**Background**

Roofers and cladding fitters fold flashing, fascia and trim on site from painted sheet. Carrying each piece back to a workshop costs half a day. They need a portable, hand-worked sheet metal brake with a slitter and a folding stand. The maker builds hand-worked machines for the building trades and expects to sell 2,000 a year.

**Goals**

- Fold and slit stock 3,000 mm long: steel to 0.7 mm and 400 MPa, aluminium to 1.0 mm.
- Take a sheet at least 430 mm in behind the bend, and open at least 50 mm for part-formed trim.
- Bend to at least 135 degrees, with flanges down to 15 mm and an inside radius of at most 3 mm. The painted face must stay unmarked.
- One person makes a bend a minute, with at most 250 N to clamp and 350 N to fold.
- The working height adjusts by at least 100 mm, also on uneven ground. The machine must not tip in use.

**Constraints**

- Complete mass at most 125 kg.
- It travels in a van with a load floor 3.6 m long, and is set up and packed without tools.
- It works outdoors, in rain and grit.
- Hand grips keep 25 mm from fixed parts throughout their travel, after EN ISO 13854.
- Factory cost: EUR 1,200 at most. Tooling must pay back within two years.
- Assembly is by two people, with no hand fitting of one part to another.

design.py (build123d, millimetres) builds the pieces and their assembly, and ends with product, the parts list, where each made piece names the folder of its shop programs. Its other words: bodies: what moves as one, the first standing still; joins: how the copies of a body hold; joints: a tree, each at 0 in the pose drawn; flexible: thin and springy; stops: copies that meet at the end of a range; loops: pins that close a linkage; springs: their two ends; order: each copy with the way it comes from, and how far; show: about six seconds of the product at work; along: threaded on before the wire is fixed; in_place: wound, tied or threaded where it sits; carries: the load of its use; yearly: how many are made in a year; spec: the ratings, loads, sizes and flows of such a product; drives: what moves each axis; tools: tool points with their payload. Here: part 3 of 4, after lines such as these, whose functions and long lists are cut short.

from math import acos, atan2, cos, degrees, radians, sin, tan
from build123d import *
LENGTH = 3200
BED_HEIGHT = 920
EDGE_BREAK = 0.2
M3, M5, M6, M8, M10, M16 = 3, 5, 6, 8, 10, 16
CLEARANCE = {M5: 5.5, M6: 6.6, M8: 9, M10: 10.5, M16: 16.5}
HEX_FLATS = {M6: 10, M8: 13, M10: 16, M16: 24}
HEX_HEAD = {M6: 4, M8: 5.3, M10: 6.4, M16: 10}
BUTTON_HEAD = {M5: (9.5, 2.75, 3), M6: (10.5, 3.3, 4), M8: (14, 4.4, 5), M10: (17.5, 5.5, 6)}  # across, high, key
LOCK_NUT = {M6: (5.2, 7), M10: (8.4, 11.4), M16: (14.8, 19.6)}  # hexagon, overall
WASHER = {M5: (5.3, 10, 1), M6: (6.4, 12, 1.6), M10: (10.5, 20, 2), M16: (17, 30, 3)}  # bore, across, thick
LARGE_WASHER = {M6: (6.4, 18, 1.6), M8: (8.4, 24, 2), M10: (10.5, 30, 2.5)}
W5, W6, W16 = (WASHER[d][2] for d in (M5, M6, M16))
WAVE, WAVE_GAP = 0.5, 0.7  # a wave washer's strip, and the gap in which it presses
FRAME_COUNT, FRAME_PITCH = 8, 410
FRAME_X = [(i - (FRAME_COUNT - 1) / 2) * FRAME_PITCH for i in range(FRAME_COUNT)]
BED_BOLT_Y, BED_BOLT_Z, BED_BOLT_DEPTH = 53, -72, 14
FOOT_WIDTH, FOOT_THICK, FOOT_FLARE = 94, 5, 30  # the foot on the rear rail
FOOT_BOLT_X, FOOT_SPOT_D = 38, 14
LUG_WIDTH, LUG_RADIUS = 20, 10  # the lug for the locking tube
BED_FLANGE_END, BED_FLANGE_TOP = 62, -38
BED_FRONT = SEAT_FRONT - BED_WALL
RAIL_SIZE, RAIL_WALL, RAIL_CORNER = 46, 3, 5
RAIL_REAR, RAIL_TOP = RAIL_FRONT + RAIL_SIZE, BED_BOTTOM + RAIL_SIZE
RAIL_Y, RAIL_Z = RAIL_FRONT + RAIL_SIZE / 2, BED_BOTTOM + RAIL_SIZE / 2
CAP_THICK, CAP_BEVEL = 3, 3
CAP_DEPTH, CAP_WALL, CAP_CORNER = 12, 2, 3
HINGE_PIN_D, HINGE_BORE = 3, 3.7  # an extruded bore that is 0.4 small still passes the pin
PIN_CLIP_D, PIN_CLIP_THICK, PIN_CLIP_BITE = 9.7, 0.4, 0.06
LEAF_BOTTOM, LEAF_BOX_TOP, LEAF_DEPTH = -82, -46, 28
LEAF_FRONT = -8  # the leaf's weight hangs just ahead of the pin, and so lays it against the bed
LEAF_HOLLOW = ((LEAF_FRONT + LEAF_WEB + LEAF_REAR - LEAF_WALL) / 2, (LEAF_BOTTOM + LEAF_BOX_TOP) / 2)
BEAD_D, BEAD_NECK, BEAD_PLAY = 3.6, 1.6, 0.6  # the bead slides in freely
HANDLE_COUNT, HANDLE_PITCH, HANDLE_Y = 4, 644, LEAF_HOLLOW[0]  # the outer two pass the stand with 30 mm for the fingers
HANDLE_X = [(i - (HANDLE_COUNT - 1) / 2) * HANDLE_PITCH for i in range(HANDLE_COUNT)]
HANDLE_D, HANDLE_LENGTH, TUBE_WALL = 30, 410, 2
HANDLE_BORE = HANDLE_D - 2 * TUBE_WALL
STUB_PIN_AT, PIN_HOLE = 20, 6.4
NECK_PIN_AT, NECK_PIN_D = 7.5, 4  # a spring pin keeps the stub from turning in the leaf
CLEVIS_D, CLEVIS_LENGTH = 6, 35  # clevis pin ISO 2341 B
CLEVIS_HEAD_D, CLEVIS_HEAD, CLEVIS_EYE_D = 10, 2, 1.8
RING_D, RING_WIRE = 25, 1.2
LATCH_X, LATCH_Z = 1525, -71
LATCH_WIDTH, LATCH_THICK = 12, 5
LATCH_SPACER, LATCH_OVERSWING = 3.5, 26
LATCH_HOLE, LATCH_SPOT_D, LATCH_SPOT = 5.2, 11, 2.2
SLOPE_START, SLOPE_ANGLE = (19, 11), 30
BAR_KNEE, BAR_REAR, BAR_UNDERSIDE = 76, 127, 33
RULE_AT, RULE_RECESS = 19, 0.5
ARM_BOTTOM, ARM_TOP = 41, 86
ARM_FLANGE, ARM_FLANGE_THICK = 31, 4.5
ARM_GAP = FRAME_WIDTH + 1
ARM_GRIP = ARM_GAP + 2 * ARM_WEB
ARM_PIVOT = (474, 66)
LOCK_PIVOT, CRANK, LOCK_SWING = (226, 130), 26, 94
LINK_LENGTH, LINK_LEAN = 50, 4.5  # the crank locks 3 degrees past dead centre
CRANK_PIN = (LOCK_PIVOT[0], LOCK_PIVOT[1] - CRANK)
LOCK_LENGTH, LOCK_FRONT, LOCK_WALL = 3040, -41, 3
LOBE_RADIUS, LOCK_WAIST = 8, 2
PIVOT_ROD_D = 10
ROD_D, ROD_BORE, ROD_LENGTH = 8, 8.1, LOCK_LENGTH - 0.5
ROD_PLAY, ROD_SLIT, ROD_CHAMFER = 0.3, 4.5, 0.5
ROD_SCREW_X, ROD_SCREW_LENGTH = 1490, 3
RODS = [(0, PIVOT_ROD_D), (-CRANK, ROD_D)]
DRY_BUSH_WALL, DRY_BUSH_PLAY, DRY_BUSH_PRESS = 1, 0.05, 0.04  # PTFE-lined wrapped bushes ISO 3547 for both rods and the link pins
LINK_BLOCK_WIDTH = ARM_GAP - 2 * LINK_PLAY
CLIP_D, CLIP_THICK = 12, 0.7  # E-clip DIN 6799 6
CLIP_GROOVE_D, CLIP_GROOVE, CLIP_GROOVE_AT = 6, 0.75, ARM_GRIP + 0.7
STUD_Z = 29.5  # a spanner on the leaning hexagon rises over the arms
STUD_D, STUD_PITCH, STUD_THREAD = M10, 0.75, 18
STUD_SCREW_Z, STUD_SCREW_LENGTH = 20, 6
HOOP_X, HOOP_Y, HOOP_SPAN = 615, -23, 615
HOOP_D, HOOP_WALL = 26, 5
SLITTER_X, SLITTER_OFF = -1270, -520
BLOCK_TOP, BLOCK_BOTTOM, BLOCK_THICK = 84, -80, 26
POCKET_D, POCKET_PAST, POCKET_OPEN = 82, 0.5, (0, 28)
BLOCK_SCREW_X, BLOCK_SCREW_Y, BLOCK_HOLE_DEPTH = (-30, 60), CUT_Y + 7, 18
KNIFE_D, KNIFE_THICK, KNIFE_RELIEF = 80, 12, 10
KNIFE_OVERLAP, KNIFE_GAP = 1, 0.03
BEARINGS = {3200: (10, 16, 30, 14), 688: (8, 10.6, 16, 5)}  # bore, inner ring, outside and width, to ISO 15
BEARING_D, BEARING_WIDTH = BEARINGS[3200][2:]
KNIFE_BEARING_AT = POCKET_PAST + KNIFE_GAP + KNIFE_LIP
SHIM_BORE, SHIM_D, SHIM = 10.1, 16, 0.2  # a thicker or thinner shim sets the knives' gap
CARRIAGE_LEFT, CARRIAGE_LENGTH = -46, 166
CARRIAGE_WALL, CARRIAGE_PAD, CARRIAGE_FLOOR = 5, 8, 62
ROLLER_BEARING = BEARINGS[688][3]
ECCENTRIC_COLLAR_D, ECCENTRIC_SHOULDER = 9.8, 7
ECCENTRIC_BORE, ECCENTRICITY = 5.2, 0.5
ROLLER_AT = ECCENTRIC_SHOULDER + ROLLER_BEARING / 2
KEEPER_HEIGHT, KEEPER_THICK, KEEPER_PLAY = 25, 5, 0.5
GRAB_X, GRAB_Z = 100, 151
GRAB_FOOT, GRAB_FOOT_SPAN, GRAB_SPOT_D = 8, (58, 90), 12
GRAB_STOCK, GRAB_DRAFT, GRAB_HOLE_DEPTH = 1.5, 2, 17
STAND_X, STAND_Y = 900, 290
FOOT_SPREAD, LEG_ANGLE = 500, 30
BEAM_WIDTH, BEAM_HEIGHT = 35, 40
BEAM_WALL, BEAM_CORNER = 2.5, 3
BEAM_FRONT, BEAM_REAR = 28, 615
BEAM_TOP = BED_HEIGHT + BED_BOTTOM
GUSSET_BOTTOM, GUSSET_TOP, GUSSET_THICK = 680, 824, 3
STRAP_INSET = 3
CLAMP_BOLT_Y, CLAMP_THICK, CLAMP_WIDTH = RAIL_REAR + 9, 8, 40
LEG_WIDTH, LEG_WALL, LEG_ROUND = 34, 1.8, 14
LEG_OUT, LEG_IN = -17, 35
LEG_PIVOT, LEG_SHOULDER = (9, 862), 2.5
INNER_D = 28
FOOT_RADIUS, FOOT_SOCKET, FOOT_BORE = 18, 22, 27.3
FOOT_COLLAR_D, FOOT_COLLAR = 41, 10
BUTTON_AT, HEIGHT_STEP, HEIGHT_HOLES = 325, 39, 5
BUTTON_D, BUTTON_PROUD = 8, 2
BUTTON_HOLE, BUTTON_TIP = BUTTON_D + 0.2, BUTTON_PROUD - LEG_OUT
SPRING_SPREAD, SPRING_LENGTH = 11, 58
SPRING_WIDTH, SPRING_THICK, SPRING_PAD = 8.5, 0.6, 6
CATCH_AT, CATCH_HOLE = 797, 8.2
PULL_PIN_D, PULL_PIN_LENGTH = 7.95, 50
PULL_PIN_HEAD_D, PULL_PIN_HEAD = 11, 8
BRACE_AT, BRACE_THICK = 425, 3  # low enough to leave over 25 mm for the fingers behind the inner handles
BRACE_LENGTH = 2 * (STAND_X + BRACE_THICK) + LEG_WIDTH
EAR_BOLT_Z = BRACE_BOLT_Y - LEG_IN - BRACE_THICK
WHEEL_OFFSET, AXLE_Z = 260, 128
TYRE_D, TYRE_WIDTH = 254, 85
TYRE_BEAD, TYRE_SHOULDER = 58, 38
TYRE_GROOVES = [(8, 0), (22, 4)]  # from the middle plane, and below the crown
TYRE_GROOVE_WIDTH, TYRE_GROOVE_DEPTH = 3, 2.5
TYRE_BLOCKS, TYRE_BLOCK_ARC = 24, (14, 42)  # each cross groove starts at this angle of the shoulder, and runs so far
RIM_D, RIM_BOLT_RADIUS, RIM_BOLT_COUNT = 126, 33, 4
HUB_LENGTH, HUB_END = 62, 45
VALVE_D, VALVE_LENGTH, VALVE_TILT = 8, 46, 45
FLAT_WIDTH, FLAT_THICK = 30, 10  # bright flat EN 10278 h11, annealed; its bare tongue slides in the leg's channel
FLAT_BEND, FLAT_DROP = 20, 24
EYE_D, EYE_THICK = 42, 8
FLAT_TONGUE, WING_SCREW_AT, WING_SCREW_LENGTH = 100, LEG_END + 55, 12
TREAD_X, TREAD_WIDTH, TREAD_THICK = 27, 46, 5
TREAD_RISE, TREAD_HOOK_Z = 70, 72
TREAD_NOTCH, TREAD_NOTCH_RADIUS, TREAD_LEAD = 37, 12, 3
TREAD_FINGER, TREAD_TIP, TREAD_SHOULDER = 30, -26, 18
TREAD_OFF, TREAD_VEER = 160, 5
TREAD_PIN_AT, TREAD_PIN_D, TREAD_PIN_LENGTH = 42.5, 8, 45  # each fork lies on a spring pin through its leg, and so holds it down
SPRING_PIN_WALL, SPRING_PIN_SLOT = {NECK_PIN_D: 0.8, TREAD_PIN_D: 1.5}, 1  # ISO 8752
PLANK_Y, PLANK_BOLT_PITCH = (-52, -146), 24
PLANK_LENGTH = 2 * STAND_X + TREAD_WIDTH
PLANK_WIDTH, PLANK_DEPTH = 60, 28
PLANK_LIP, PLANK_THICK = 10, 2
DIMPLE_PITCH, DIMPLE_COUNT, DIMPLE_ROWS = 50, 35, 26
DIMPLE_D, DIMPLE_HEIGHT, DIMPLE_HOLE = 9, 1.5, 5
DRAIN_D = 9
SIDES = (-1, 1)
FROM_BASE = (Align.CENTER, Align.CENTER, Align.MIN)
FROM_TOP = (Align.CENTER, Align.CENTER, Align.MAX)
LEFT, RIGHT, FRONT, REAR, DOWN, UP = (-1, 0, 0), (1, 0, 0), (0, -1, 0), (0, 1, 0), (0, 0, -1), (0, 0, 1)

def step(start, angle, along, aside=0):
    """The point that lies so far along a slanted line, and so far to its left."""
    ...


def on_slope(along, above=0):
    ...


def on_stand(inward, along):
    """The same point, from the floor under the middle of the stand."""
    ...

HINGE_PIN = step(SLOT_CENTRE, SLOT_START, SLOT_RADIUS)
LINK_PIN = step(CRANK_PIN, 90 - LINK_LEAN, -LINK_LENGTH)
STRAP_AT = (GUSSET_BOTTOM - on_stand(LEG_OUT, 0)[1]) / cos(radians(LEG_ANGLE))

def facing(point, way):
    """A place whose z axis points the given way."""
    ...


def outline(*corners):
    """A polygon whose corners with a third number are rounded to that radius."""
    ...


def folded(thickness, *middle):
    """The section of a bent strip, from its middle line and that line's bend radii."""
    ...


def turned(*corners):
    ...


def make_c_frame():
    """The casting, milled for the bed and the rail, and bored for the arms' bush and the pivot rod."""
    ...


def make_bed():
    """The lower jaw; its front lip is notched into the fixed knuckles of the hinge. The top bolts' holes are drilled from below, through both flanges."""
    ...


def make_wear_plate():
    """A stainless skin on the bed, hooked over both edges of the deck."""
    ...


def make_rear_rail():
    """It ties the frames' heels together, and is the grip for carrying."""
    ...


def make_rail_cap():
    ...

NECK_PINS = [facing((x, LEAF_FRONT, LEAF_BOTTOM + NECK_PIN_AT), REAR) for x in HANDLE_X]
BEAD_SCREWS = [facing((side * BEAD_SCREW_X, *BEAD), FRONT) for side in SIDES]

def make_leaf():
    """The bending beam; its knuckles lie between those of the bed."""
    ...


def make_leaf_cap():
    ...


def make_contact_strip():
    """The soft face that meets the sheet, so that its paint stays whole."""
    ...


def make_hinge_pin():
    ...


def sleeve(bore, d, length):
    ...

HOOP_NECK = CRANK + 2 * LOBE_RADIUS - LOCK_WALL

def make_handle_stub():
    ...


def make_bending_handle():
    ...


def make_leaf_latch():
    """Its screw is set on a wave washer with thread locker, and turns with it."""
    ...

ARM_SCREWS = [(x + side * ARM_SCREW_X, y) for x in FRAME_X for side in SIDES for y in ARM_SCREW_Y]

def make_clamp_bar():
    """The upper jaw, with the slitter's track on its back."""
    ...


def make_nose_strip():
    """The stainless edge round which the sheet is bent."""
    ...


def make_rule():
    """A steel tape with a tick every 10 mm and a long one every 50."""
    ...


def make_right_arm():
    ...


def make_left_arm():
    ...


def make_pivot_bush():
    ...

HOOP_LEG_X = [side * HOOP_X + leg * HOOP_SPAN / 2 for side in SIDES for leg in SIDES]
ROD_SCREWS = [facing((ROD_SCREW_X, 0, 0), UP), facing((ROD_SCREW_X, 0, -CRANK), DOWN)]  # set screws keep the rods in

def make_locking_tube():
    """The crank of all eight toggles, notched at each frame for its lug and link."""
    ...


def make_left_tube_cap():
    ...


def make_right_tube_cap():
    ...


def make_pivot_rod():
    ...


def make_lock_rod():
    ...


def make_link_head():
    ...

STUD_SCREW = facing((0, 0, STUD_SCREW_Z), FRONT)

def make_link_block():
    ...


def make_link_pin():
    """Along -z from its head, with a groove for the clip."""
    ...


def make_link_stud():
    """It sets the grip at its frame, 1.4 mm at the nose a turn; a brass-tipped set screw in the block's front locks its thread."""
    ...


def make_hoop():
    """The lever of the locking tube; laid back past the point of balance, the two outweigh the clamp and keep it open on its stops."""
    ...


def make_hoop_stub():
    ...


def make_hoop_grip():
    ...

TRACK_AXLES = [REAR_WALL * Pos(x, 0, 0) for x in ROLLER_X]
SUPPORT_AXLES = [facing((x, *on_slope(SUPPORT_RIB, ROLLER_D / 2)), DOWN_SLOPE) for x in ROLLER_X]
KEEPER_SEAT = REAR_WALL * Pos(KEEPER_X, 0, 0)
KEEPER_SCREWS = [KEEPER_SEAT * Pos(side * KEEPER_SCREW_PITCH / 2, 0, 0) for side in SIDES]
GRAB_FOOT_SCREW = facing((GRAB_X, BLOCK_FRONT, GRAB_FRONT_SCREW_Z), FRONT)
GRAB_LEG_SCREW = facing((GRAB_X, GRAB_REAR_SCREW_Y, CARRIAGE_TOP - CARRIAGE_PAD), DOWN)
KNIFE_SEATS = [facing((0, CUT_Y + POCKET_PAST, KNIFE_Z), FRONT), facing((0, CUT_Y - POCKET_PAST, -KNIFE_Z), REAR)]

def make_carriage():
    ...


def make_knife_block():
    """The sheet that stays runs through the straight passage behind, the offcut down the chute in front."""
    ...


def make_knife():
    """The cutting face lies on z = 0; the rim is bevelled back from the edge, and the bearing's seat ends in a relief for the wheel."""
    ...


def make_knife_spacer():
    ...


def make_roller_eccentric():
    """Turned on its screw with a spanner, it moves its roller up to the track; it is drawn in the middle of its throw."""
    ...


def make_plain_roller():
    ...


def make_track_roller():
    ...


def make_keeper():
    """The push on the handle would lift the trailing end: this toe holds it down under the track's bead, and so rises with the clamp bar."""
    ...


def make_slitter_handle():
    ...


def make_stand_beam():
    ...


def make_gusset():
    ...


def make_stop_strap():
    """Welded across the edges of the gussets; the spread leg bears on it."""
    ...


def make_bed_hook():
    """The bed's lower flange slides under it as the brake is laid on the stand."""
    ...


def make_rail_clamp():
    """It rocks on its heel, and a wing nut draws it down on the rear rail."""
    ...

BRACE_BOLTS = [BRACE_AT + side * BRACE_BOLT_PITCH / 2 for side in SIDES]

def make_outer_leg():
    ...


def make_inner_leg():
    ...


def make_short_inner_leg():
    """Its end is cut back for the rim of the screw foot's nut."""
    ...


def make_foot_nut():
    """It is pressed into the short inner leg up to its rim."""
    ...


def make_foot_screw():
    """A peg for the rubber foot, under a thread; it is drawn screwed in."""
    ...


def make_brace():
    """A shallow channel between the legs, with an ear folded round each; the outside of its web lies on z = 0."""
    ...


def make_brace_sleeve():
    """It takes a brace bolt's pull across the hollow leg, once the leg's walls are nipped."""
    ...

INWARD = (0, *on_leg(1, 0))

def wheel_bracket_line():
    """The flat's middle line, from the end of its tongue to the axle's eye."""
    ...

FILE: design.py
def make_wheel_bracket():
    """A bent flat whose tongue slides up into the leg."""
    with BuildPart() as bracket:
        extrude(Plane.YZ * folded(FLAT_THICK, *wheel_bracket_line()), FLAT_WIDTH / 2, both=True)
        with Locations(facing((0, *on_stand(LEG_IN - LEG_WALL, WING_SCREW_AT)), INWARD)):
            Cylinder(M6 / 2, FLAT_THICK, align=FROM_TOP, mode=Mode.SUBTRACT)
    return bracket.part


def make_axle_eye():
    """From the axle; the end of the wheel bracket is welded to its foot."""
    with BuildPart() as eye:
        with BuildSketch():
            Circle(EYE_D / 2)
            r, foot = EYE_D / 2, -FLAT_DROP - FLAT_THICK
            add(outline((-r, 0), (-r, foot, 8), (r, foot, 8), (r, 0)))
        extrude(amount=EYE_THICK)
        Hole(CLEARANCE[M16] / 2)
    return eye.part


TREAD_LEG_Y = (TREAD_HOOK_Z - FOOT_RADIUS) * tan(radians(LEG_ANGLE))
PLANK_BOLT_Y = [y + side * PLANK_BOLT_PITCH / 2 for y in PLANK_Y for side in SIDES]


def tread_hook_line():
    """The strap's middle line: over the planks, up in front of the leg, and back past it."""
    low, rear, bend = PLANK_DEPTH + TREAD_THICK / 2, PLANK_Y[0] + PLANK_WIDTH / 2, 1.5 * TREAD_THICK
    crest = rear + (TREAD_HOOK_Z - low) / tan(radians(TREAD_RISE))
    return [(PLANK_Y[1] - PLANK_WIDTH / 2, low), (rear, low, bend), (crest, TREAD_HOOK_Z, bend), (TREAD_LEG_Y + TREAD_NOTCH / 2 + TREAD_FINGER, TREAD_HOOK_Z)]


def tread_hook_plan(shoulder, leg, end):
    """The strap widens at the shoulder into a fork, whose notch opens to the left with a lead-in."""
    start, left, right = PLANK_Y[1] - PLANK_WIDTH / 2, TREAD_X - TREAD_WIDTH / 2, TREAD_X + TREAD_WIDTH / 2
    notch = [(TREAD_TIP, TREAD_NOTCH / 2 + TREAD_LEAD, TREAD_THICK), (0, TREAD_NOTCH / 2), (INNER_D / 2, TREAD_NOTCH / 2, TREAD_NOTCH_RADIUS)]
    return outline((left, start, TREAD_THICK), (right, start, TREAD_THICK), (right, end, TREAD_THICK), (TREAD_TIP, end, TREAD_THICK),
                   *[(x, leg + side * y, *radius) for side in (1, -1) for x, y, *radius in notch[::side]], (TREAD_TIP, shoulder), (left, shoulder))


def make_tread_hook():
    (_, knee, _, end), left = tread_hook_line(), TREAD_X - TREAD_WIDTH / 2
    with BuildPart() as hook:
        extrude(Plane.YZ * folded(TREAD_THICK, *tread_hook_line()), TREAD_X + TREAD_WIDTH, both=True)
        extrude(tread_hook_plan(knee[0], TREAD_LEG_Y, end[0]), TREAD_HOOK_Z + TREAD_THICK, mode=Mode.INTERSECT)
        with Locations(Pos(left, *step(knee, TREAD_RISE, TREAD_SHOULDER)) * Rot(TREAD_RISE, 0, 0)):
            Box(TREAD_WIDTH, TREAD_WIDTH, TREAD_WIDTH, align=(Align.MAX, Align.MAX, Align.CENTER), mode=Mode.SUBTRACT)
        with Locations(*[(TREAD_X, y) for y in PLANK_BOLT_Y]):
            Hole(CLEARANCE[M6] / 2)
    return hook.part


def plank_line():
    """The middle line of its section: the tread's face on v = 0."""
    t = PLANK_THICK
    u, low, bend = (PLANK_WIDTH - t) / 2, t / 2 - PLANK_DEPTH, 2 * t
    half = [(u, -t / 2, bend), (u, low, bend), (PLANK_WIDTH / 2 - PLANK_LIP, low)]
    return [(-across, *rest) for across, *rest in half[::-1]] + half


def make_plank():
    """A lipped tread channel with two rows of pierced dimples and a row of drain holes."""
    t = PLANK_THICK
    with BuildPart() as plank:
        extrude(Plane.YZ * folded(t, *plank_line()), PLANK_LENGTH / 2, both=True)
        with GridLocations(DIMPLE_PITCH, DIMPLE_ROWS, DIMPLE_COUNT, 2):
            Cone(DIMPLE_D / 2 + DIMPLE_HEIGHT, DIMPLE_D / 2, DIMPLE_HEIGHT, align=FROM_BASE)
            with Locations((0, 0, -t)):
                Cone(DIMPLE_D / 2 + DIMPLE_HEIGHT, DIMPLE_D / 2, DIMPLE_HEIGHT, align=FROM_BASE, mode=Mode.SUBTRACT)
            Cylinder(DIMPLE_HOLE / 2, 4 * t, mode=Mode.SUBTRACT)
        with GridLocations(DIMPLE_PITCH, 0, DIMPLE_COUNT - 1, 1):
            Cylinder(DRAIN_D / 2, 4 * t, mode=Mode.SUBTRACT)
        with GridLocations(2 * STAND_X, PLANK_BOLT_PITCH, 2, 2):
            Cylinder(CLEARANCE[M6] / 2, 4 * t, mode=Mode.SUBTRACT)
    return plank.part


# ---------------------------------------------------------------- bought parts

def make_inner_ring(number):
    bore, race, _, width = BEARINGS[number]
    return sleeve(bore, race, width)


def make_outer_ring(number):
    """With its seals, which lie a little below the faces."""
    bore, race, d, width = BEARINGS[number]
    lip, rim, sunk = race / 2 + 0.05, (d + bore - race) / 2, 0.3
    return turned((lip, sunk), (rim, sunk), (rim, 0), (d / 2, 0), (d / 2, width), (rim, width), (rim, width - sunk), (lip, width - sunk))


def make_dry_bush(d):
    with BuildPart() as bush:
        Cylinder((d + DRY_BUSH_PRESS) / 2 + DRY_BUSH_WALL, LUG_WIDTH)
        Hole((d + DRY_BUSH_PLAY) / 2)
        chamfer(bush.edges().filter_by(GeomType.CIRCLE), EDGE_BREAK)
    return bush.part


def valve():
    with BuildPart() as stem:
        with Locations(Pos((RIM_D + VALVE_D) / 2, 0, -VALVE_D / 2) * Rot(0, -VALVE_TILT, 0)):
            Cylinder(VALVE_D / 2, VALVE_LENGTH, align=FROM_BASE)
    return stem.part


def tyre_section():
    r, half, seat = TYRE_D / 2, TYRE_WIDTH / 2, RIM_D / 2
    wall = [(seat, -TYRE_BEAD / 2), (seat + 16, -half, 20), (r, -half, TYRE_SHOULDER)]
    return outline(*wall, *[(radius, -z, *rest) for radius, z, *rest in wall[::-1]])


def make_tyre():
    """With its tube and valve; grooves round the crown and across the shoulders part the tread into blocks."""
    r, shoulder = TYRE_D / 2, (TYRE_D / 2 - TYRE_SHOULDER, TYRE_WIDTH / 2 - TYRE_SHOULDER)
    groove = SlotArc(CenterArc(shoulder, TYRE_SHOULDER, *TYRE_BLOCK_ARC), 2 * TYRE_GROOVE_DEPTH)
    across = extrude(Plane.XZ * groove, TYRE_GROOVE_WIDTH, both=True)
    with BuildPart() as tyre:
        with BuildSketch(Plane.XZ):
            add(tyre_section())
            with Locations(*[(r - drop, side * z) for z, drop in TYRE_GROOVES for side in SIDES]):
                Rectangle(2 * TYRE_GROOVE_DEPTH, TYRE_GROOVE_WIDTH, mode=Mode.SUBTRACT)
        revolve(axis=Axis.Z)
        with PolarLocations(0, TYRE_BLOCKS, 90 / TYRE_BLOCKS):
            add([across, Rot(180, 0, 180 / TYRE_BLOCKS) * across], mode=Mode.SUBTRACT)
        add(valve())
    return tyre.part


def hub_ends(*steps):
    """Steps (radius, depth) from the hub's near end, and the same from its far end."""
    return [(r, HUB_LENGTH - HUB_END - depth) for r, depth in steps] + [(r, depth - HUB_END) for r, depth in steps[::-1]]


def make_rim():
    """Two dished halves on a hub, with their four bolts."""
    seat = RIM_D / 2
    dish = [(seat, 31), (seat - 4, 31), (seat - 11, 24), (seat - 15, 6), (seat - 20, 2), (20, 2)]
    with BuildPart() as rim:
        add(turned(*dish, *hub_ends((20, 2), (12.55, 2), (12.55, 12), (15.05, 12)), *[(r, -z) for r, z in dish[::-1]]))
        with BuildSketch():
            with PolarLocations(RIM_BOLT_RADIUS, RIM_BOLT_COUNT, 180 / RIM_BOLT_COUNT):
                RegularPolygon(HEX_FLATS[M8] / 2, 6, major_radius=False)
        extrude(amount=8, both=True)
        add(valve(), mode=Mode.SUBTRACT)
    return rim.part


def make_hub_sleeve():
    return turned(*hub_ends((8.05, 0), (12.5, 0), (12.5, 12.05), (15, 12.05)))


def make_foot():
    r, neck = FOOT_RADIUS, FOOT_SOCKET - FOOT_COLLAR
    collar = [(r, neck), (FOOT_COLLAR_D / 2, neck, 1.5), (FOOT_COLLAR_D / 2, FOOT_SOCKET, 1.5)]
    return turned((0, -r), (r, -r, r - 0.05), *collar, (FOOT_BORE / 2, FOOT_SOCKET), (FOOT_BORE / 2, 0), (0, 0))


def make_button_spring():
    """The V spring of a snap button, inside its tube; the button lies along -y on z = 0."""
    y = SPRING_SPREAD
    line = [(-y, -SPRING_PAD), (-y, SPRING_PAD, 3), (0, SPRING_LENGTH, 1.5), (y, SPRING_PAD, 3), (y, -SPRING_PAD)]
    with BuildPart() as spring:
        extrude(Plane.YZ * folded(SPRING_THICK, *line), SPRING_WIDTH / 2, both=True)
    return spring.part


def make_snap_button():
    root = SPRING_SPREAD + SPRING_THICK / 2
    return turned((0, root), (BUTTON_D / 2, root), (BUTTON_D / 2, BUTTON_TIP, 1.5), (0, BUTTON_TIP))


def make_pull_pin():
    """A ball detent pin along -z from its head; its ring hangs toward -y."""
    r, head = PULL_PIN_D / 2, PULL_PIN_HEAD_D / 2
    with BuildPart() as pin:  # in one with its ring, and without the sprung ball that keeps it in behind the far gusset
        add(turned((0, -PULL_PIN_LENGTH), (r, -PULL_PIN_LENGTH, 2), (r, 0), (head, 0), (head, PULL_PIN_HEAD, 1), (0, PULL_PIN_HEAD)))
        with Locations((0, -RING_D / 2, PULL_PIN_HEAD / 2)):
            Torus(RING_D / 2, RING_WIRE / 2)
    return pin.part


PIN_EYE = HANDLE_D + CLEVIS_EYE_D


def make_clevis_pin():
    """ISO 2341 B 6 x 35, along -z from its head."""
    with BuildPart() as pin:
        add(turned((0, 0), (CLEVIS_HEAD_D / 2, 0), (CLEVIS_HEAD_D / 2, CLEVIS_HEAD, 1), (0, CLEVIS_HEAD)))
        add(shank(CLEVIS_D, CLEVIS_LENGTH))
        with Locations(facing((0, 0, -PIN_EYE), RIGHT)):
            Hole(CLEVIS_EYE_D / 2)
    return pin.part


def make_split_ring():
    """It hangs toward -y from the eye of its pin."""
    with BuildPart() as ring:  # one closed turn
        with Locations((0, (CLEVIS_EYE_D - RING_WIRE) / 3 - RING_D / 2, 0)):
            Torus(RING_D / 2, RING_WIRE / 2)
    return ring.part


def make_spring_pin(d, length):
    """ISO 8752, as it sits in its holes; the slot lies toward -y."""
    with BuildPart() as pin:
        Cylinder(d / 2, length, align=FROM_BASE)
        chamfer(pin.edges().filter_by(GeomType.CIRCLE), ROD_CHAMFER)
        Hole(d / 2 - SPRING_PIN_WALL[d])
        Box(SPRING_PIN_SLOT, d, length, align=(Align.CENTER, Align.MAX, Align.MIN), mode=Mode.SUBTRACT)
    return pin.part


def make_e_clip():
    with BuildPart() as clip:
        add(sleeve(CLIP_GROOVE_D, CLIP_D, CLIP_THICK))
        Box(0.88 * CLIP_GROOVE_D, CLIP_D, CLIP_THICK, align=(Align.CENTER, Align.MAX, Align.MIN), mode=Mode.SUBTRACT)
    return clip.part


def make_pin_clip():
    return sleeve(HINGE_PIN_D - PIN_CLIP_BITE, PIN_CLIP_D, PIN_CLIP_THICK)


def make_latch_spacer():
    return sleeve(*WASHER[M5][:2], LATCH_SPACER)


def make_handle_plug():
    """Its three thin ribs are larger than the bore, and bend back in it."""
    r, bore = HANDLE_D / 2, HANDLE_BORE / 2
    root, tip, inside = bore - 1, bore + 0.3, bore - 2.2
    ribs = [(radius, z - depth) for depth in (CAP_DEPTH - 1, CAP_DEPTH - 4, CAP_DEPTH - 7) for radius, z in ((root, 0), (tip, 0.5), (tip, 1), (root, 1))]
    hollow = [(0, CAP_THICK / 2), (inside, CAP_THICK / 2), (inside, -CAP_DEPTH)]
    return turned(*hollow, (root, -CAP_DEPTH), *ribs, (root, 0), (r, 0), (r, CAP_THICK, 2), (0, CAP_THICK))


def make_beam_plug():
    with BuildPart() as plug:  # without its ribs
        with BuildSketch():
            RectangleRounded(BEAM_WIDTH, BEAM_HEIGHT, BEAM_CORNER)
        extrude(amount=-CAP_THICK)
        Box(BEAM_WIDTH - 2 * BEAM_WALL, BEAM_HEIGHT - 2 * BEAM_WALL, CAP_DEPTH, align=FROM_BASE)
        fillet(plug.edges().filter_by(Axis.Z).group_by(Axis.Z)[-1], 2)
        Box(BEAM_WIDTH - 4 * BEAM_WALL, BEAM_HEIGHT - 4 * BEAM_WALL, CAP_DEPTH, align=FROM_BASE, mode=Mode.SUBTRACT)
    return plug.part


def shank(d, length):
    return turned((0, -length), (d / 2 - 0.6, -length), (d / 2, 0.6 - length), (d / 2, 0), (0, 0))


def hexagon(d, height):
    flats = HEX_FLATS[d] / 2
    bevel = 0.125 * flats
    with BuildPart() as head:
        with BuildSketch():
            RegularPolygon(flats, 6, major_radius=False)
        extrude(amount=height)
        add(turned((0, 0), (flats - 0.05, 0), (1.16 * flats, bevel), (1.16 * flats, height - bevel), (flats - 0.05, height), (0, height)), mode=Mode.INTERSECT)
    return head.part


def socket_screw(head, d, length, top, key):
    with BuildPart() as screw:
        add([head, shank(d, length)])
        with BuildSketch(Plane.XY.offset(top)):
            RegularPolygon(key / 2, 6, major_radius=False)
        extrude(amount=-0.55 * top, mode=Mode.SUBTRACT)
    return screw.part


def make_hex_bolt(d, length):
    with BuildPart() as bolt:
        add([hexagon(d, HEX_HEAD[d]), shank(d, length)])
    return bolt.part


def make_button_screw(d, length):
    across, height, key = BUTTON_HEAD[d]
    head = turned((0, 0), (across / 2, 0), (across / 2, 0.15 * height), (0.4 * across, 0.7 * height, 0.4 * across), (0.2 * across, height), (0, height))
    return socket_screw(head, d, length, height, key)


def make_set_screw(d, length):
    with BuildPart() as screw:
        add(shank(d, length))
        with BuildSketch():
            RegularPolygon(d / 4, 6, major_radius=False)
        extrude(amount=-0.4 * d, mode=Mode.SUBTRACT)
    return screw.part


def make_lock_nut(d):
    body, height = LOCK_NUT[d]
    with BuildPart() as nut:
        add(hexagon(d, body))
        with Locations((0, 0, body)):
            Cone(0.47 * HEX_FLATS[d], 0.4 * HEX_FLATS[d], height - body, align=FROM_BASE)
        Hole(d / 2)
    return nut.part


def make_thin_nut(d):
    with BuildPart() as nut:
        add(hexagon(d, d / 2))
        Hole(d / 2)
    return nut.part


def wings(d):
    """The head of DIN 315 and 316, in shares of its thread."""
    wing = [(0.625, 0.25), (1.875, 1.2), (2.625, 2.6, 0.25), (1.5, 2.6, 0.375), (0.625, 1.25)]
    with BuildPart() as head:
        extrude(Plane.XZ * outline(*[tuple(d * share for share in corner) for corner in wing]), 0.2 * d, both=True)
        mirror(about=Plane.YZ)
        Cone(d, 0.8 * d, 1.3 * d, align=FROM_BASE)
    return head.part


def make_wing_nut(d):
    with BuildPart() as nut:
        add(wings(d))
        Hole(d / 2)
    return nut.part


def make_wing_screw(d, length):
    with BuildPart() as screw:
        add([wings(d), shank(d, length)])
    return screw.part


def make_washer(d):
    return sleeve(*WASHER[d])


def make_large_washer(d):
    return sleeve(*LARGE_WASHER[d])


def make_wave_washer(d):
    return sleeve(*WASHER[d][:2], WAVE)  # without its waves


def make_knife_shim():
    return sleeve(SHIM_BORE, SHIM_D, SHIM)


# ---------------------------------------------------------------- places

ALONG, FLIP = Plane.YZ.location, Rot(180, 0, 0)
BRAKE = Pos(0, 0, BED_HEIGHT)
LOCK = BRAKE * Pos(0, *LOCK_PIVOT)
SLITTER = BRAKE * Pos(SLITTER_X, 0, 0)
FRAMES = [BRAKE * Pos(x, 0, 0) for x in FRAME_X]
LINK_PLACES = [f * Pos(0, *LINK_PIN) * Rot(-LINK_LEAN, 0, 0) for f in FRAMES]
BLOCK_BUSH_PLACES = [link * Pos(side * (LINK_BLOCK_WIDTH - LUG_WIDTH) / 2, 0, 0) * ALONG for side in SIDES for link in LINK_PLACES]
HANDLES = [BRAKE * Pos(x, HANDLE_Y, LEAF_BOTTOM) * FLIP for x in HANDLE_X]
HOOPS = [LOCK * Pos(side * HOOP_X, HOOP_Y, LOBE_RADIUS) for side in SIDES]
HOOP_STUBS = [LOCK * Pos(x, HOOP_Y, LOBE_RADIUS) for x in HOOP_LEG_X]
LATCHES = [BRAKE * facing((side * LATCH_X, LEAF_FRONT + LATCH_SPOT, LATCH_Z), FRONT) * Rot(0, 0, 90 + side * 90) for side in SIDES]
KNIVES = [SLITTER * seat for seat in KNIFE_SEATS]
AXLES = [SLITTER * axle for axle in (*TRACK_AXLES, *SUPPORT_AXLES)]
ECCENTRICS = [axle * Pos(ECCENTRICITY, 0, 0) for axle in AXLES]
HEADS = [Pos(side * STAND_X, 0, BEAM_TOP) for side in SIDES]
BEAM_ENDS = [head * facing((0, y, -BEAM_HEIGHT / 2), way) for y, way in ((BEAM_FRONT, REAR), (BEAM_REAR, FRONT)) for head in HEADS]
# The stand's corners: front left, front right, rear left, rear right
CORNERS = [Pos(side * STAND_X, STAND_Y, 0) * Rot(0, 0, turn) for turn in (0, 180) for side in SIDES]
IN_LEG = Pos(0, -FOOT_SPREAD, FOOT_RADIUS) * Rot(-LEG_ANGLE, 0, 0)
LEGS = [corner * IN_LEG for corner in CORNERS]
OUTWARD = (LEFT, RIGHT, RIGHT, LEFT)
CATCHES = [facing((leg * Pos(0, 0, CATCH_AT)).position, (side, 0, 0)) * Rot(0, 0, 90 - side * 90) for leg, side in zip(LEGS, 2 * SIDES)]
GUSSETS = [corner * Pos(BEAM_WIDTH / 2, 0, 0) * ALONG for corner in CORNERS]
BRACES = [Pos(0, STAND_Y, 0) * Rot(0, 0, turn) * IN_LEG * facing((0, LEG_IN + BRACE_THICK, BRACE_AT), REAR) for turn in (0, 180)]
WHEELS = [corner * facing((0, -WHEEL_OFFSET, AXLE_Z), REAR) for corner in CORNERS[::2]]
TREAD = Pos(0, STAND_Y - FOOT_SPREAD, 0)
TREAD_ENDS = [TREAD * Pos(side * STAND_X, 0, 0) for side in SIDES]
TREAD_AWAY = (*step((0, 0), -TREAD_VEER, 1), 0)

FASTENERS = []


def fasten(role, seats, *parts):
    """On each seat the parts (piece, height over the seat), and "under" for those that face the other way."""
    for piece, height, *under in parts:
        FASTENERS.extend((piece, role, bool(under), seat * Pos(0, 0, height) * (FLIP if under else Pos())) for seat in seats)

def bolt_through(role, seats, bolt, d, grip):
    """A bolt with a washer under its head, and a washer and lock nut on the far side."""
    w = WASHER[d][2]
    fasten(role, seats, (f"Washer M{d}", 0), (bolt, w), (f"Washer M{d}", -grip, "under"), (f"Lock nut M{d}", -grip - w, "under"))


def places(piece):
    return [place for name, _, _, place in FASTENERS if name == piece]


HEAD_GRIP, EAR_GRIP = BEAM_WIDTH + 2 * GUSSET_THICK, LEG_WIDTH + BRACE_THICK
fasten("rail", [f * Pos(side * FOOT_BOLT_X, RAIL_Y, RAIL_TOP + FOOT_THICK) for f in FRAMES for side in SIDES], ("Washer M6", 0), ("Bolt M6x16", W6))
for role, seat in (("bed top", Pos(0, BED_BOLT_Y, BED_FLANGE_TOP)), ("bed front", facing((0, BED_FRONT, BED_BOLT_Z), FRONT))):
    fasten(role, [f * seat for f in FRAMES], ("Washer M6", 0), ("Bolt M6x16", W6))
bolt_through("pivot", [f * facing((-ARM_GRIP / 2, *ARM_PIVOT), LEFT) for f in FRAMES], "Bolt M10x90", M10, ARM_GRIP)
fasten("link", [f * facing((ARM_GRIP / 2, *LINK_PIN), RIGHT) * Rot(0, 0, 90) for f in FRAMES], ("Link pin", 0), ("E-clip 6", -CLIP_GROOVE_AT - CLIP_GROOVE))
fasten("stud", [link * STUD_SCREW for link in LINK_PLACES], ("Tipped set screw M5x6", STUD_D / 2 + STUD_SCREW_LENGTH))
fasten("bar", [BRAKE * facing((x, y, BAR_UNDERSIDE), DOWN) for x, y in ARM_SCREWS],
       ("Button screw M6x25", 0), ("Lock nut M6", BAR_UNDERSIDE - ARM_BOTTOM - ARM_FLANGE_THICK, "under"))
# The screws of the stubs and rods, and of the slitter's rollers and keeper, take removable thread locker, which is not listed as a join
fasten("handle stub", HANDLES, ("Button screw M8x16", LEAF_BOTTOM - LEAF_BOX_TOP, "under"))
fasten("hoop stub", HOOP_STUBS, ("Button screw M8x16", -HOOP_NECK - LOCK_WALL, "under"))
fasten("rod", [LOCK * seat * Pos(0, 0, d / 2) for seat, (_, d) in zip(ROD_SCREWS, RODS)], ("Set screw M3x3", ROD_SCREW_LENGTH))
fasten("bead", [BRAKE * seat for seat in BEAD_SCREWS], ("Set screw M3x3", BEAD_D / 2 + ROD_SCREW_LENGTH))
fasten("hoop", [s * facing((-HOOP_D / 2, 0, STUB_PIN_AT), LEFT) for s in HOOP_STUBS], ("Bolt M6x35", 0), ("Lock nut M6", -HOOP_D, "under"))
fasten("handle", [BRAKE * facing((x, HANDLE_Y, LEAF_BOTTOM - STUB_PIN_AT), (side, 0, 0)) * Rot(0, 0, 90 - side * 90)
                  for x, side in zip(HANDLE_X, (1, 1, -1, -1))], ("Clevis pin 6x35", HANDLE_D / 2))
fasten("latch", LATCHES, ("Wave washer M5", 0), ("Button screw M5x35", WAVE_GAP), ("Latch spacer", LATCH_SPOT - LEAF_DEPTH, "under"))
fasten("hinge", [BRAKE * facing((side * (LENGTH / 2 + 0.2), *HINGE_PIN), (side, 0, 0)) for side in SIDES], ("Pin clip", 0))
fasten("knife", KNIVES, ("Button screw M10x40", KNIFE_BEARING_AT + BEARING_WIDTH), ("Large washer M10", POCKET_PAST - BLOCK_THICK / 2, "under"),
       ("Thin nut M10", POCKET_PAST - BLOCK_THICK / 2 - LARGE_WASHER[M10][2], "under"))
fasten("roller", [axle * Pos(0, 0, ECCENTRIC_SHOULDER + ROLLER_BEARING) for axle in AXLES], ("Washer M5", 0), ("Button screw M5x20", W5))
fasten("keeper", [SLITTER * seat * Pos(0, 0, KEEPER_THICK) for seat in KEEPER_SCREWS], ("Washer M5", 0), ("Button screw M5x16", W5))
fasten("block", [SLITTER * Pos(x, BLOCK_SCREW_Y, BLOCK_TOP) for x in BLOCK_SCREW_X], ("Button screw M6x20", CARRIAGE_WALL))
fasten("grab foot", [SLITTER * GRAB_FOOT_SCREW], ("Button screw M6x20", GRAB_FOOT - GRAB_STOCK))
fasten("grab leg", [SLITTER * GRAB_LEG_SCREW], ("Button screw M6x20", 0))
fasten("rail clamp", [head * Pos(0, CLAMP_BOLT_Y, 0) for head in HEADS],
       ("Bolt M8x110", RAIL_SIZE + CLAMP_THICK), ("Large washer M8", -BEAM_HEIGHT, "under"),
       ("Wing nut M8", -BEAM_HEIGHT - LARGE_WASHER[M8][2], "under"))
FOLD_SEATS = [leg * facing((0, *LEG_PIVOT), way) for leg, way in zip(LEGS, OUTWARD)]
bolt_through("fold", [seat * Pos(0, 0, HEAD_GRIP / 2) for seat in FOLD_SEATS], "Bolt M10x60", M10, HEAD_GRIP)
for side_name, brace, leg, wheel in zip(("front", "rear"), BRACES, LEGS[::2], WHEELS):
    ears = [facing((side * BRACE_LENGTH / 2, z - BRACE_AT, EAR_BOLT_Z), (side, 0, 0)) for side in SIDES for z in BRACE_BOLTS]
    fasten(f"{side_name} sleeve", [brace * ear for ear in ears], ("Brace sleeve", -EAR_GRIP))
    fasten(f"{side_name} brace", [brace * ear for ear in ears],
           ("Bolt M6x50", 0), ("Large washer M6", -EAR_GRIP, "under"), ("Lock nut M6", -EAR_GRIP - LARGE_WASHER[M6][2], "under"))
    fasten(f"{side_name} bracket", [leg * facing((0, LEG_IN, WING_SCREW_AT), REAR) * Rot(0, 0, 90)], ("Wing screw M6x12", 0))
    fasten(f"{side_name} axle", [wheel * Pos(0, 0, HUB_LENGTH - HUB_END)], ("Washer M16", 0), ("Bolt M16x100", W16))
    fasten(f"{side_name} axle nut", [wheel * Pos(0, 0, -HUB_END - EYE_THICK)], ("Washer M16", 0, "under"), ("Lock nut M16", -W16, "under"))
fasten("plank", [end * Pos(TREAD_X, y, PLANK_DEPTH + TREAD_THICK) for end in TREAD_ENDS for y in PLANK_BOLT_Y],
       ("Button screw M6x16", 0), ("Lock nut M6", -TREAD_THICK - PLANK_THICK, "under"))


def copies(piece, where):
    return [place * piece for place in where]


if __name__ == "__main__":
    assembly = Compound(children=[
        *copies(make_c_frame(), [f * ALONG for f in FRAMES]),  # C-frame
        BRAKE * make_bed(),  # Bed-1
        BRAKE * make_wear_plate(),  # Wear plate-1
        BRAKE * Pos(0, RAIL_Y, RAIL_Z) * make_rear_rail(),  # Rear rail-1
        *copies(make_rail_cap(), [BRAKE * facing((side * LENGTH / 2, RAIL_Y, RAIL_Z), (-side, 0, 0)) for side in SIDES]),  # Rail cap
        BRAKE * make_leaf(),  # Leaf-1
        BRAKE * make_contact_strip(),  # Contact strip-1
        *copies(make_leaf_cap(), [BRAKE * facing((side * LENGTH / 2, *LEAF_HOLLOW), (-side, 0, 0)) for side in SIDES]),  # Leaf cap
        BRAKE * Pos(0, *HINGE_PIN) * ALONG * make_hinge_pin(),  # Hinge pin-1
        *copies(make_handle_stub(), HANDLES),  # Handle stub
        *copies(make_spring_pin(NECK_PIN_D, LEAF_DEPTH), [BRAKE * seat for seat in NECK_PINS]),  # Stub pin
        *copies(make_bending_handle(), HANDLES),  # Bending handle
        *copies(make_handle_plug(), [handle * Pos(0, 0, HANDLE_LENGTH) for handle in HANDLES]),  # Handle plug
        *copies(make_leaf_latch(), [latch * Pos(0, 0, LATCH_SPOT - LEAF_DEPTH - LATCH_SPACER - LATCH_THICK) for latch in LATCHES]),  # Leaf latch
        BRAKE * make_clamp_bar(),  # Clamp bar-1
        BRAKE * make_nose_strip(),  # Nose strip-1
        BRAKE * Pos(0, *on_slope(RULE_AT, -RULE_RECESS)) * Rot(SLOPE_ANGLE, 0, 0) * make_rule(),  # Rule-1
        *copies(make_left_arm(), FRAMES),  # Left arm
        *copies(make_right_arm(), FRAMES),  # Right arm
        *copies(make_pivot_bush(), [f * facing((-ARM_GAP / 2, *ARM_PIVOT), RIGHT) for f in FRAMES]),  # Pivot bush
        LOCK * make_locking_tube(),  # Locking tube-1
        LOCK * Pos(-LOCK_LENGTH / 2, 0, 0) * ALONG * make_left_tube_cap(),  # Left tube cap-1
        LOCK * Pos(LOCK_LENGTH / 2, 0, 0) * ALONG * make_right_tube_cap(),  # Right tube cap-1
        LOCK * ALONG * make_pivot_rod(),  # Pivot rod-1
        LOCK * Pos(0, 0, -CRANK) * ALONG * make_lock_rod(),  # Lock rod-1
        *copies(make_dry_bush(PIVOT_ROD_D), [f * Pos(0, *LOCK_PIVOT) * ALONG for f in FRAMES]),  # Lug bush
        *copies(make_dry_bush(ROD_D), [f * Pos(0, *CRANK_PIN) * ALONG for f in FRAMES] + BLOCK_BUSH_PLACES),  # Link bush
        *copies(make_link_head(), LINK_PLACES),  # Link head
        *copies(make_link_block(), LINK_PLACES),  # Link block
        *copies(make_link_stud(), [link * Pos(0, 0, STUD_Z) for link in LINK_PLACES]),  # Link stud
        *copies(make_link_pin(), places("Link pin")),  # Link pin
        *copies(make_e_clip(), places("E-clip 6")),  # E-clip 6
        *copies(make_hoop_stub(), HOOP_STUBS),  # Hoop stub
        *copies(make_hoop(), HOOPS),  # Hoop
        *copies(make_hoop_grip(), HOOPS),  # Hoop grip
        SLITTER * make_carriage(),  # Carriage-1
        SLITTER * make_knife_block(),  # Knife block-1
        SLITTER * Pos(GRAB_X, 0, 0) * ALONG * make_slitter_handle(),  # Slitter handle-1
        SLITTER * KEEPER_SEAT * make_keeper(),  # Keeper-1
        *copies(make_knife(), [seat * Pos(0, 0, POCKET_PAST + KNIFE_GAP) for seat in KNIVES]),  # Knife
        *copies(make_knife_shim(), KNIVES),  # Knife shim
        *copies(make_knife_spacer(), [seat * Pos(0, 0, SHIM) for seat in KNIVES]),  # Knife spacer
        *copies(make_inner_ring(3200), [seat * Pos(0, 0, KNIFE_BEARING_AT) for seat in KNIVES]),  # Inner ring 3200
        *copies(make_outer_ring(3200), [seat * Pos(0, 0, KNIFE_BEARING_AT) for seat in KNIVES]),  # Outer ring 3200
        *copies(make_roller_eccentric(), ECCENTRICS),  # Roller eccentric
        *copies(make_inner_ring(688), [seat * Pos(0, 0, ECCENTRIC_SHOULDER) for seat in ECCENTRICS]),  # Inner ring 688
        *copies(make_outer_ring(688), [seat * Pos(0, 0, ECCENTRIC_SHOULDER) for seat in ECCENTRICS]),  # Outer ring 688
        *copies(make_track_roller(), [seat * Pos(0, 0, ROLLER_AT) for seat in ECCENTRICS[:2]]),  # Track roller
        *copies(make_plain_roller(), [seat * Pos(0, 0, ROLLER_AT) for seat in ECCENTRICS[2:]]),  # Plain roller
        *copies(make_stand_beam(), [head * Pos(0, 0, -BEAM_HEIGHT / 2) for head in HEADS]),  # Stand beam
        *copies(make_beam_plug(), BEAM_ENDS),  # Beam plug
        *copies(make_gusset(), GUSSETS),  # Gusset
        *copies(make_stop_strap(), [leg * Pos(0, LEG_OUT, STRAP_AT + STRAP_INSET) for leg in LEGS]),  # Stop strap
        *copies(make_bed_hook(), HEADS),  # Bed hook
        *copies(make_rail_clamp(), HEADS),  # Rail clamp
        *copies(make_outer_leg(), LEGS),  # Outer leg
        *copies(make_inner_leg(), LEGS[:3]),  # Inner leg
        LEGS[3] * make_short_inner_leg(),  # Short inner leg-1
        LEGS[3] * Pos(0, 0, FOOT_SOCKET) * make_foot_nut(),  # Foot nut-1
        LEGS[3] * Pos(0, 0, FOOT_SOCKET) * make_foot_screw(),  # Foot screw-1
        *copies(make_foot(), LEGS),  # Foot
        *copies(make_button_spring(), [leg * Pos(0, 0, BUTTON_AT) for leg in LEGS]),  # Button spring
        *copies(make_snap_button(), [leg * facing((0, 0, BUTTON_AT), FRONT) for leg in LEGS]),  # Snap button
        *copies(make_pull_pin(), [catch * Pos(0, 0, HEAD_GRIP / 2) for catch in CATCHES]),  # Pull pin
        *copies(make_spring_pin(TREAD_PIN_D, TREAD_PIN_LENGTH), [leg * facing((0, TREAD_PIN_LENGTH / 2, TREAD_PIN_AT), FRONT) for leg in LEGS[:2]]),  # Tread pin
        *copies(make_brace(), BRACES),  # Brace
        *copies(make_brace_sleeve(), places("Brace sleeve")),  # Brace sleeve
        *copies(make_wheel_bracket(), CORNERS[::2]),  # Wheel bracket
        *copies(make_axle_eye(), [corner * facing((0, -WHEEL_OFFSET - HUB_END, AXLE_Z), FRONT) for corner in CORNERS[::2]]),  # Axle eye
        *copies(make_tyre(), WHEELS),  # Tyre
        *copies(make_rim(), WHEELS),  # Rim
        *copies(make_hub_sleeve(), WHEELS),  # Hub sleeve
        *copies(make_tread_hook(), TREAD_ENDS),  # Tread hook
        *copies(make_plank(), [TREAD * Pos(TREAD_X, y, PLANK_DEPTH) for y in PLANK_Y]),  # Plank
        *copies(make_clevis_pin(), places("Clevis pin 6x35")),  # Clevis pin 6x35
        *copies(make_split_ring(), [pin * Pos(0, 0, -PIN_EYE) for pin in places("Clevis pin 6x35")]),  # Split ring
        *copies(make_pin_clip(), places("Pin clip")),  # Pin clip
        *copies(make_latch_spacer(), places("Latch spacer")),  # Latch spacer
        *copies(make_hex_bolt(M6, 16), places("Bolt M6x16")),  # Bolt M6x16
        *copies(make_hex_bolt(M6, 35), places("Bolt M6x35")),  # Bolt M6x35
        *copies(make_hex_bolt(M6, 50), places("Bolt M6x50")),  # Bolt M6x50
        *copies(make_hex_bolt(M8, 110), places("Bolt M8x110")),  # Bolt M8x110
        *copies(make_hex_bolt(M10, 60), places("Bolt M10x60")),  # Bolt M10x60
        *copies(make_hex_bolt(M10, 90), places("Bolt M10x90")),  # Bolt M10x90
        *copies(make_hex_bolt(M16, 100), places("Bolt M16x100")),  # Bolt M16x100
        *copies(make_button_screw(M5, 16), places("Button screw M5x16")),  # Button screw M5x16
        *copies(make_button_screw(M5, 20), places("Button screw M5x20")),  # Button screw M5x20
        *copies(make_button_screw(M5, 35), places("Button screw M5x35")),  # Button screw M5x35
        *copies(make_button_screw(M6, 16), places("Button screw M6x16")),  # Button screw M6x16
        *copies(make_button_screw(M6, 20), places("Button screw M6x20")),  # Button screw M6x20
        *copies(make_button_screw(M6, 25), places("Button screw M6x25")),  # Button screw M6x25
        *copies(make_button_screw(M8, 16), places("Button screw M8x16")),  # Button screw M8x16
        *copies(make_button_screw(M10, 40), places("Button screw M10x40")),  # Button screw M10x40
        *copies(make_set_screw(M3, ROD_SCREW_LENGTH), places("Set screw M3x3")),  # Set screw M3x3
        *copies(make_set_screw(M5, STUD_SCREW_LENGTH), places("Tipped set screw M5x6")),  # Tipped set screw M5x6
        *copies(make_lock_nut(M6), places("Lock nut M6")),  # Lock nut M6
        *copies(make_lock_nut(M10), places("Lock nut M10")),  # Lock nut M10
        *copies(make_lock_nut(M16), places("Lock nut M16")),  # Lock nut M16
        *copies(make_thin_nut(M10), places("Thin nut M10")),  # Thin nut M10
        *copies(make_wing_nut(M8), places("Wing nut M8")),  # Wing nut M8
        *copies(make_wing_screw(M6, WING_SCREW_LENGTH), places("Wing screw M6x12")),  # Wing screw M6x12
        *copies(make_washer(M5), places("Washer M5")),  # Washer M5
        *copies(make_washer(M6), places("Washer M6")),  # Washer M6
        *copies(make_washer(M10), places("Washer M10")),  # Washer M10
        *copies(make_washer(M16), places("Washer M16")),  # Washer M16
        *copies(make_large_washer(M6), places("Large washer M6")),  # Large washer M6
        *copies(make_large_washer(M8), places("Large washer M8")),  # Large washer M8
        *copies(make_large_washer(M10), places("Large washer M10")),  # Large washer M10
        *copies(make_wave_washer(M5), places("Wave washer M5")),  # Wave washer M5
    ])


# ---------------------------------------------------------------- product

def made(material, finish, *names, **more):
    return {name: {"folder": name.lower().replace(" ", "_").replace("-", "_"), "material": material, "finish": finish, **more} for name in names}


def thread(male, d, pitch, start, end):
    return {"male": male, "d": d, "pitch": pitch, "from": start, "to": end}


def some(piece, *numbers):
    return [f"{piece}-{n}" for n in numbers]


def every(piece, count):
    return some(piece, *range(1, count + 1))


def fitted(role):
    """(copy, piece, under, place) of each fastener in that role."""
    count, found = {}, []
    for piece, its_role, under, place in FASTENERS:
        count[piece] = count.get(piece, 0) + 1
        if its_role == role:
            found.append((f"{piece}-{count[piece]}", piece, under, place))
    return found


def fasteners(*roles):
    return [copy for role in roles for copy, *_ in fitted(role)]


def way_of(place, local=UP):
    return [round(v, 6) + 0.0 for v in (place * Pos(*local)).position - place.position]


def point(place, *local):
    return list((place * Pos(*local)).position)


def put(names, way, travel):
    return {"put": [names] if isinstance(names, str) else names, "from": list(way), "travel": travel}


def put_along(names, *path):
    return {"put": [names] if isinstance(names, str) else names, "path": [list(move) for move in path]}


def group(name, first, *steps):
    return {"group": name, "steps": [{"put": [first] if isinstance(first, str) else first}, *steps]}


def screw_in(*roles):
    """Steps that put the fasteners of these roles in, each along its own axis."""
    steps = {}
    for role in roles:
        for copy, piece, under, place in fitted(role):
            travel = 20 + (int(piece.rpartition("x")[2]) if "x" in piece else 0)
            steps.setdefault((role, piece, under, *way_of(place)), put([], way_of(place), travel))["put"].append(copy)
    return list(steps.values())


def hinge(name, on, moves, place, axis=None, **more):
    return {"name": name, "type": "hinge", "on": on, "moves": moves, "at": point(place), "axis": list(axis or way_of(place)), **more}


def slide(body, on, place, way, **more):
    return {"name": body, "type": "slide", "on": on, "moves": body, "at": point(place), "axis": way_of(place, way), **more}


STANDARDS = {"Bolt": "ISO4017", "Button screw": "ISO7380", "Set screw": "ISO4026", "Lock nut": "ISO7040",
             "Thin nut": "ISO4035", "Wing nut": "DIN315", "Washer": "ISO7089", "Wave washer": "DIN137", "E-clip": "DIN6799"}
PLATING = {"Button screw M10x40": "brass", "Bolt M6x50": "blackened steel", "E-clip 6": "blackened steel"}
ALLOY, PROFILE, SILVER, BLACK, POWDER = "aluminium 6061-T6", "aluminium 6063-T6", "aluminium", "black anodised", "black paint"
WHEEL = "pneumatic wheel 254 x 85 (4.10/3.50-4) with offset hub and ball bearings, bore 16"
SNAP_BUTTON = "snap button 8 on a V spring clip, for a bore of 24"
KNIFE_BEARING = "double-row angular contact ball bearing 3200-2RS C2, 10 x 30 x 14"
LINKS, TWO, FOUR = range(1, FRAME_COUNT + 1), (1, 2), (1, 2, 3, 4)
BLOCK_BUSHES = {n: some("Link bush", n + FRAME_COUNT, n + 2 * FRAME_COUNT) for n in LINKS}
ROLLERS = every("Track roller", 2) + every("Plain roller", 2)
OFF_TRACK = {"slitter": SLITTER_OFF}
SLITTER_START = LENGTH / 2 - SLITTER_X - CARRIAGE_LEFT - CARRIAGE_LENGTH
KNIFE_RUN = 360 * round(degrees((SLITTER_START - SLITTER_OFF) / (KNIFE_D / 2)) / 360)
BUTTON_PRESS, CATCH_PULL = BUTTON_TIP - INNER_D / 2, PULL_PIN_LENGTH + 10
FOOT_STOPS = 2 * [TREAD_PIN_AT + TREAD_PIN_D / 2] + 2 * [FOOT_SOCKET]
LEG_NAMES = dict(zip(FOUR, ("front left", "front right", "rear left", "rear right")))
LEG_FRAMES = {n: f"{name.split()[0]} legs" for n, name in LEG_NAMES.items()}
INNER_LEGS = dict(zip(FOUR, [*every("Inner leg", 3), "Short inner leg-1"]))
SCREW_FOOT = {4: ["Foot nut-1", "Foot screw-1"]}


def pressed(n, depth):
    return {"aside": {f"Snap button-{n}": [depth * v for v in way_of(LEGS[n - 1], REAR)]}}
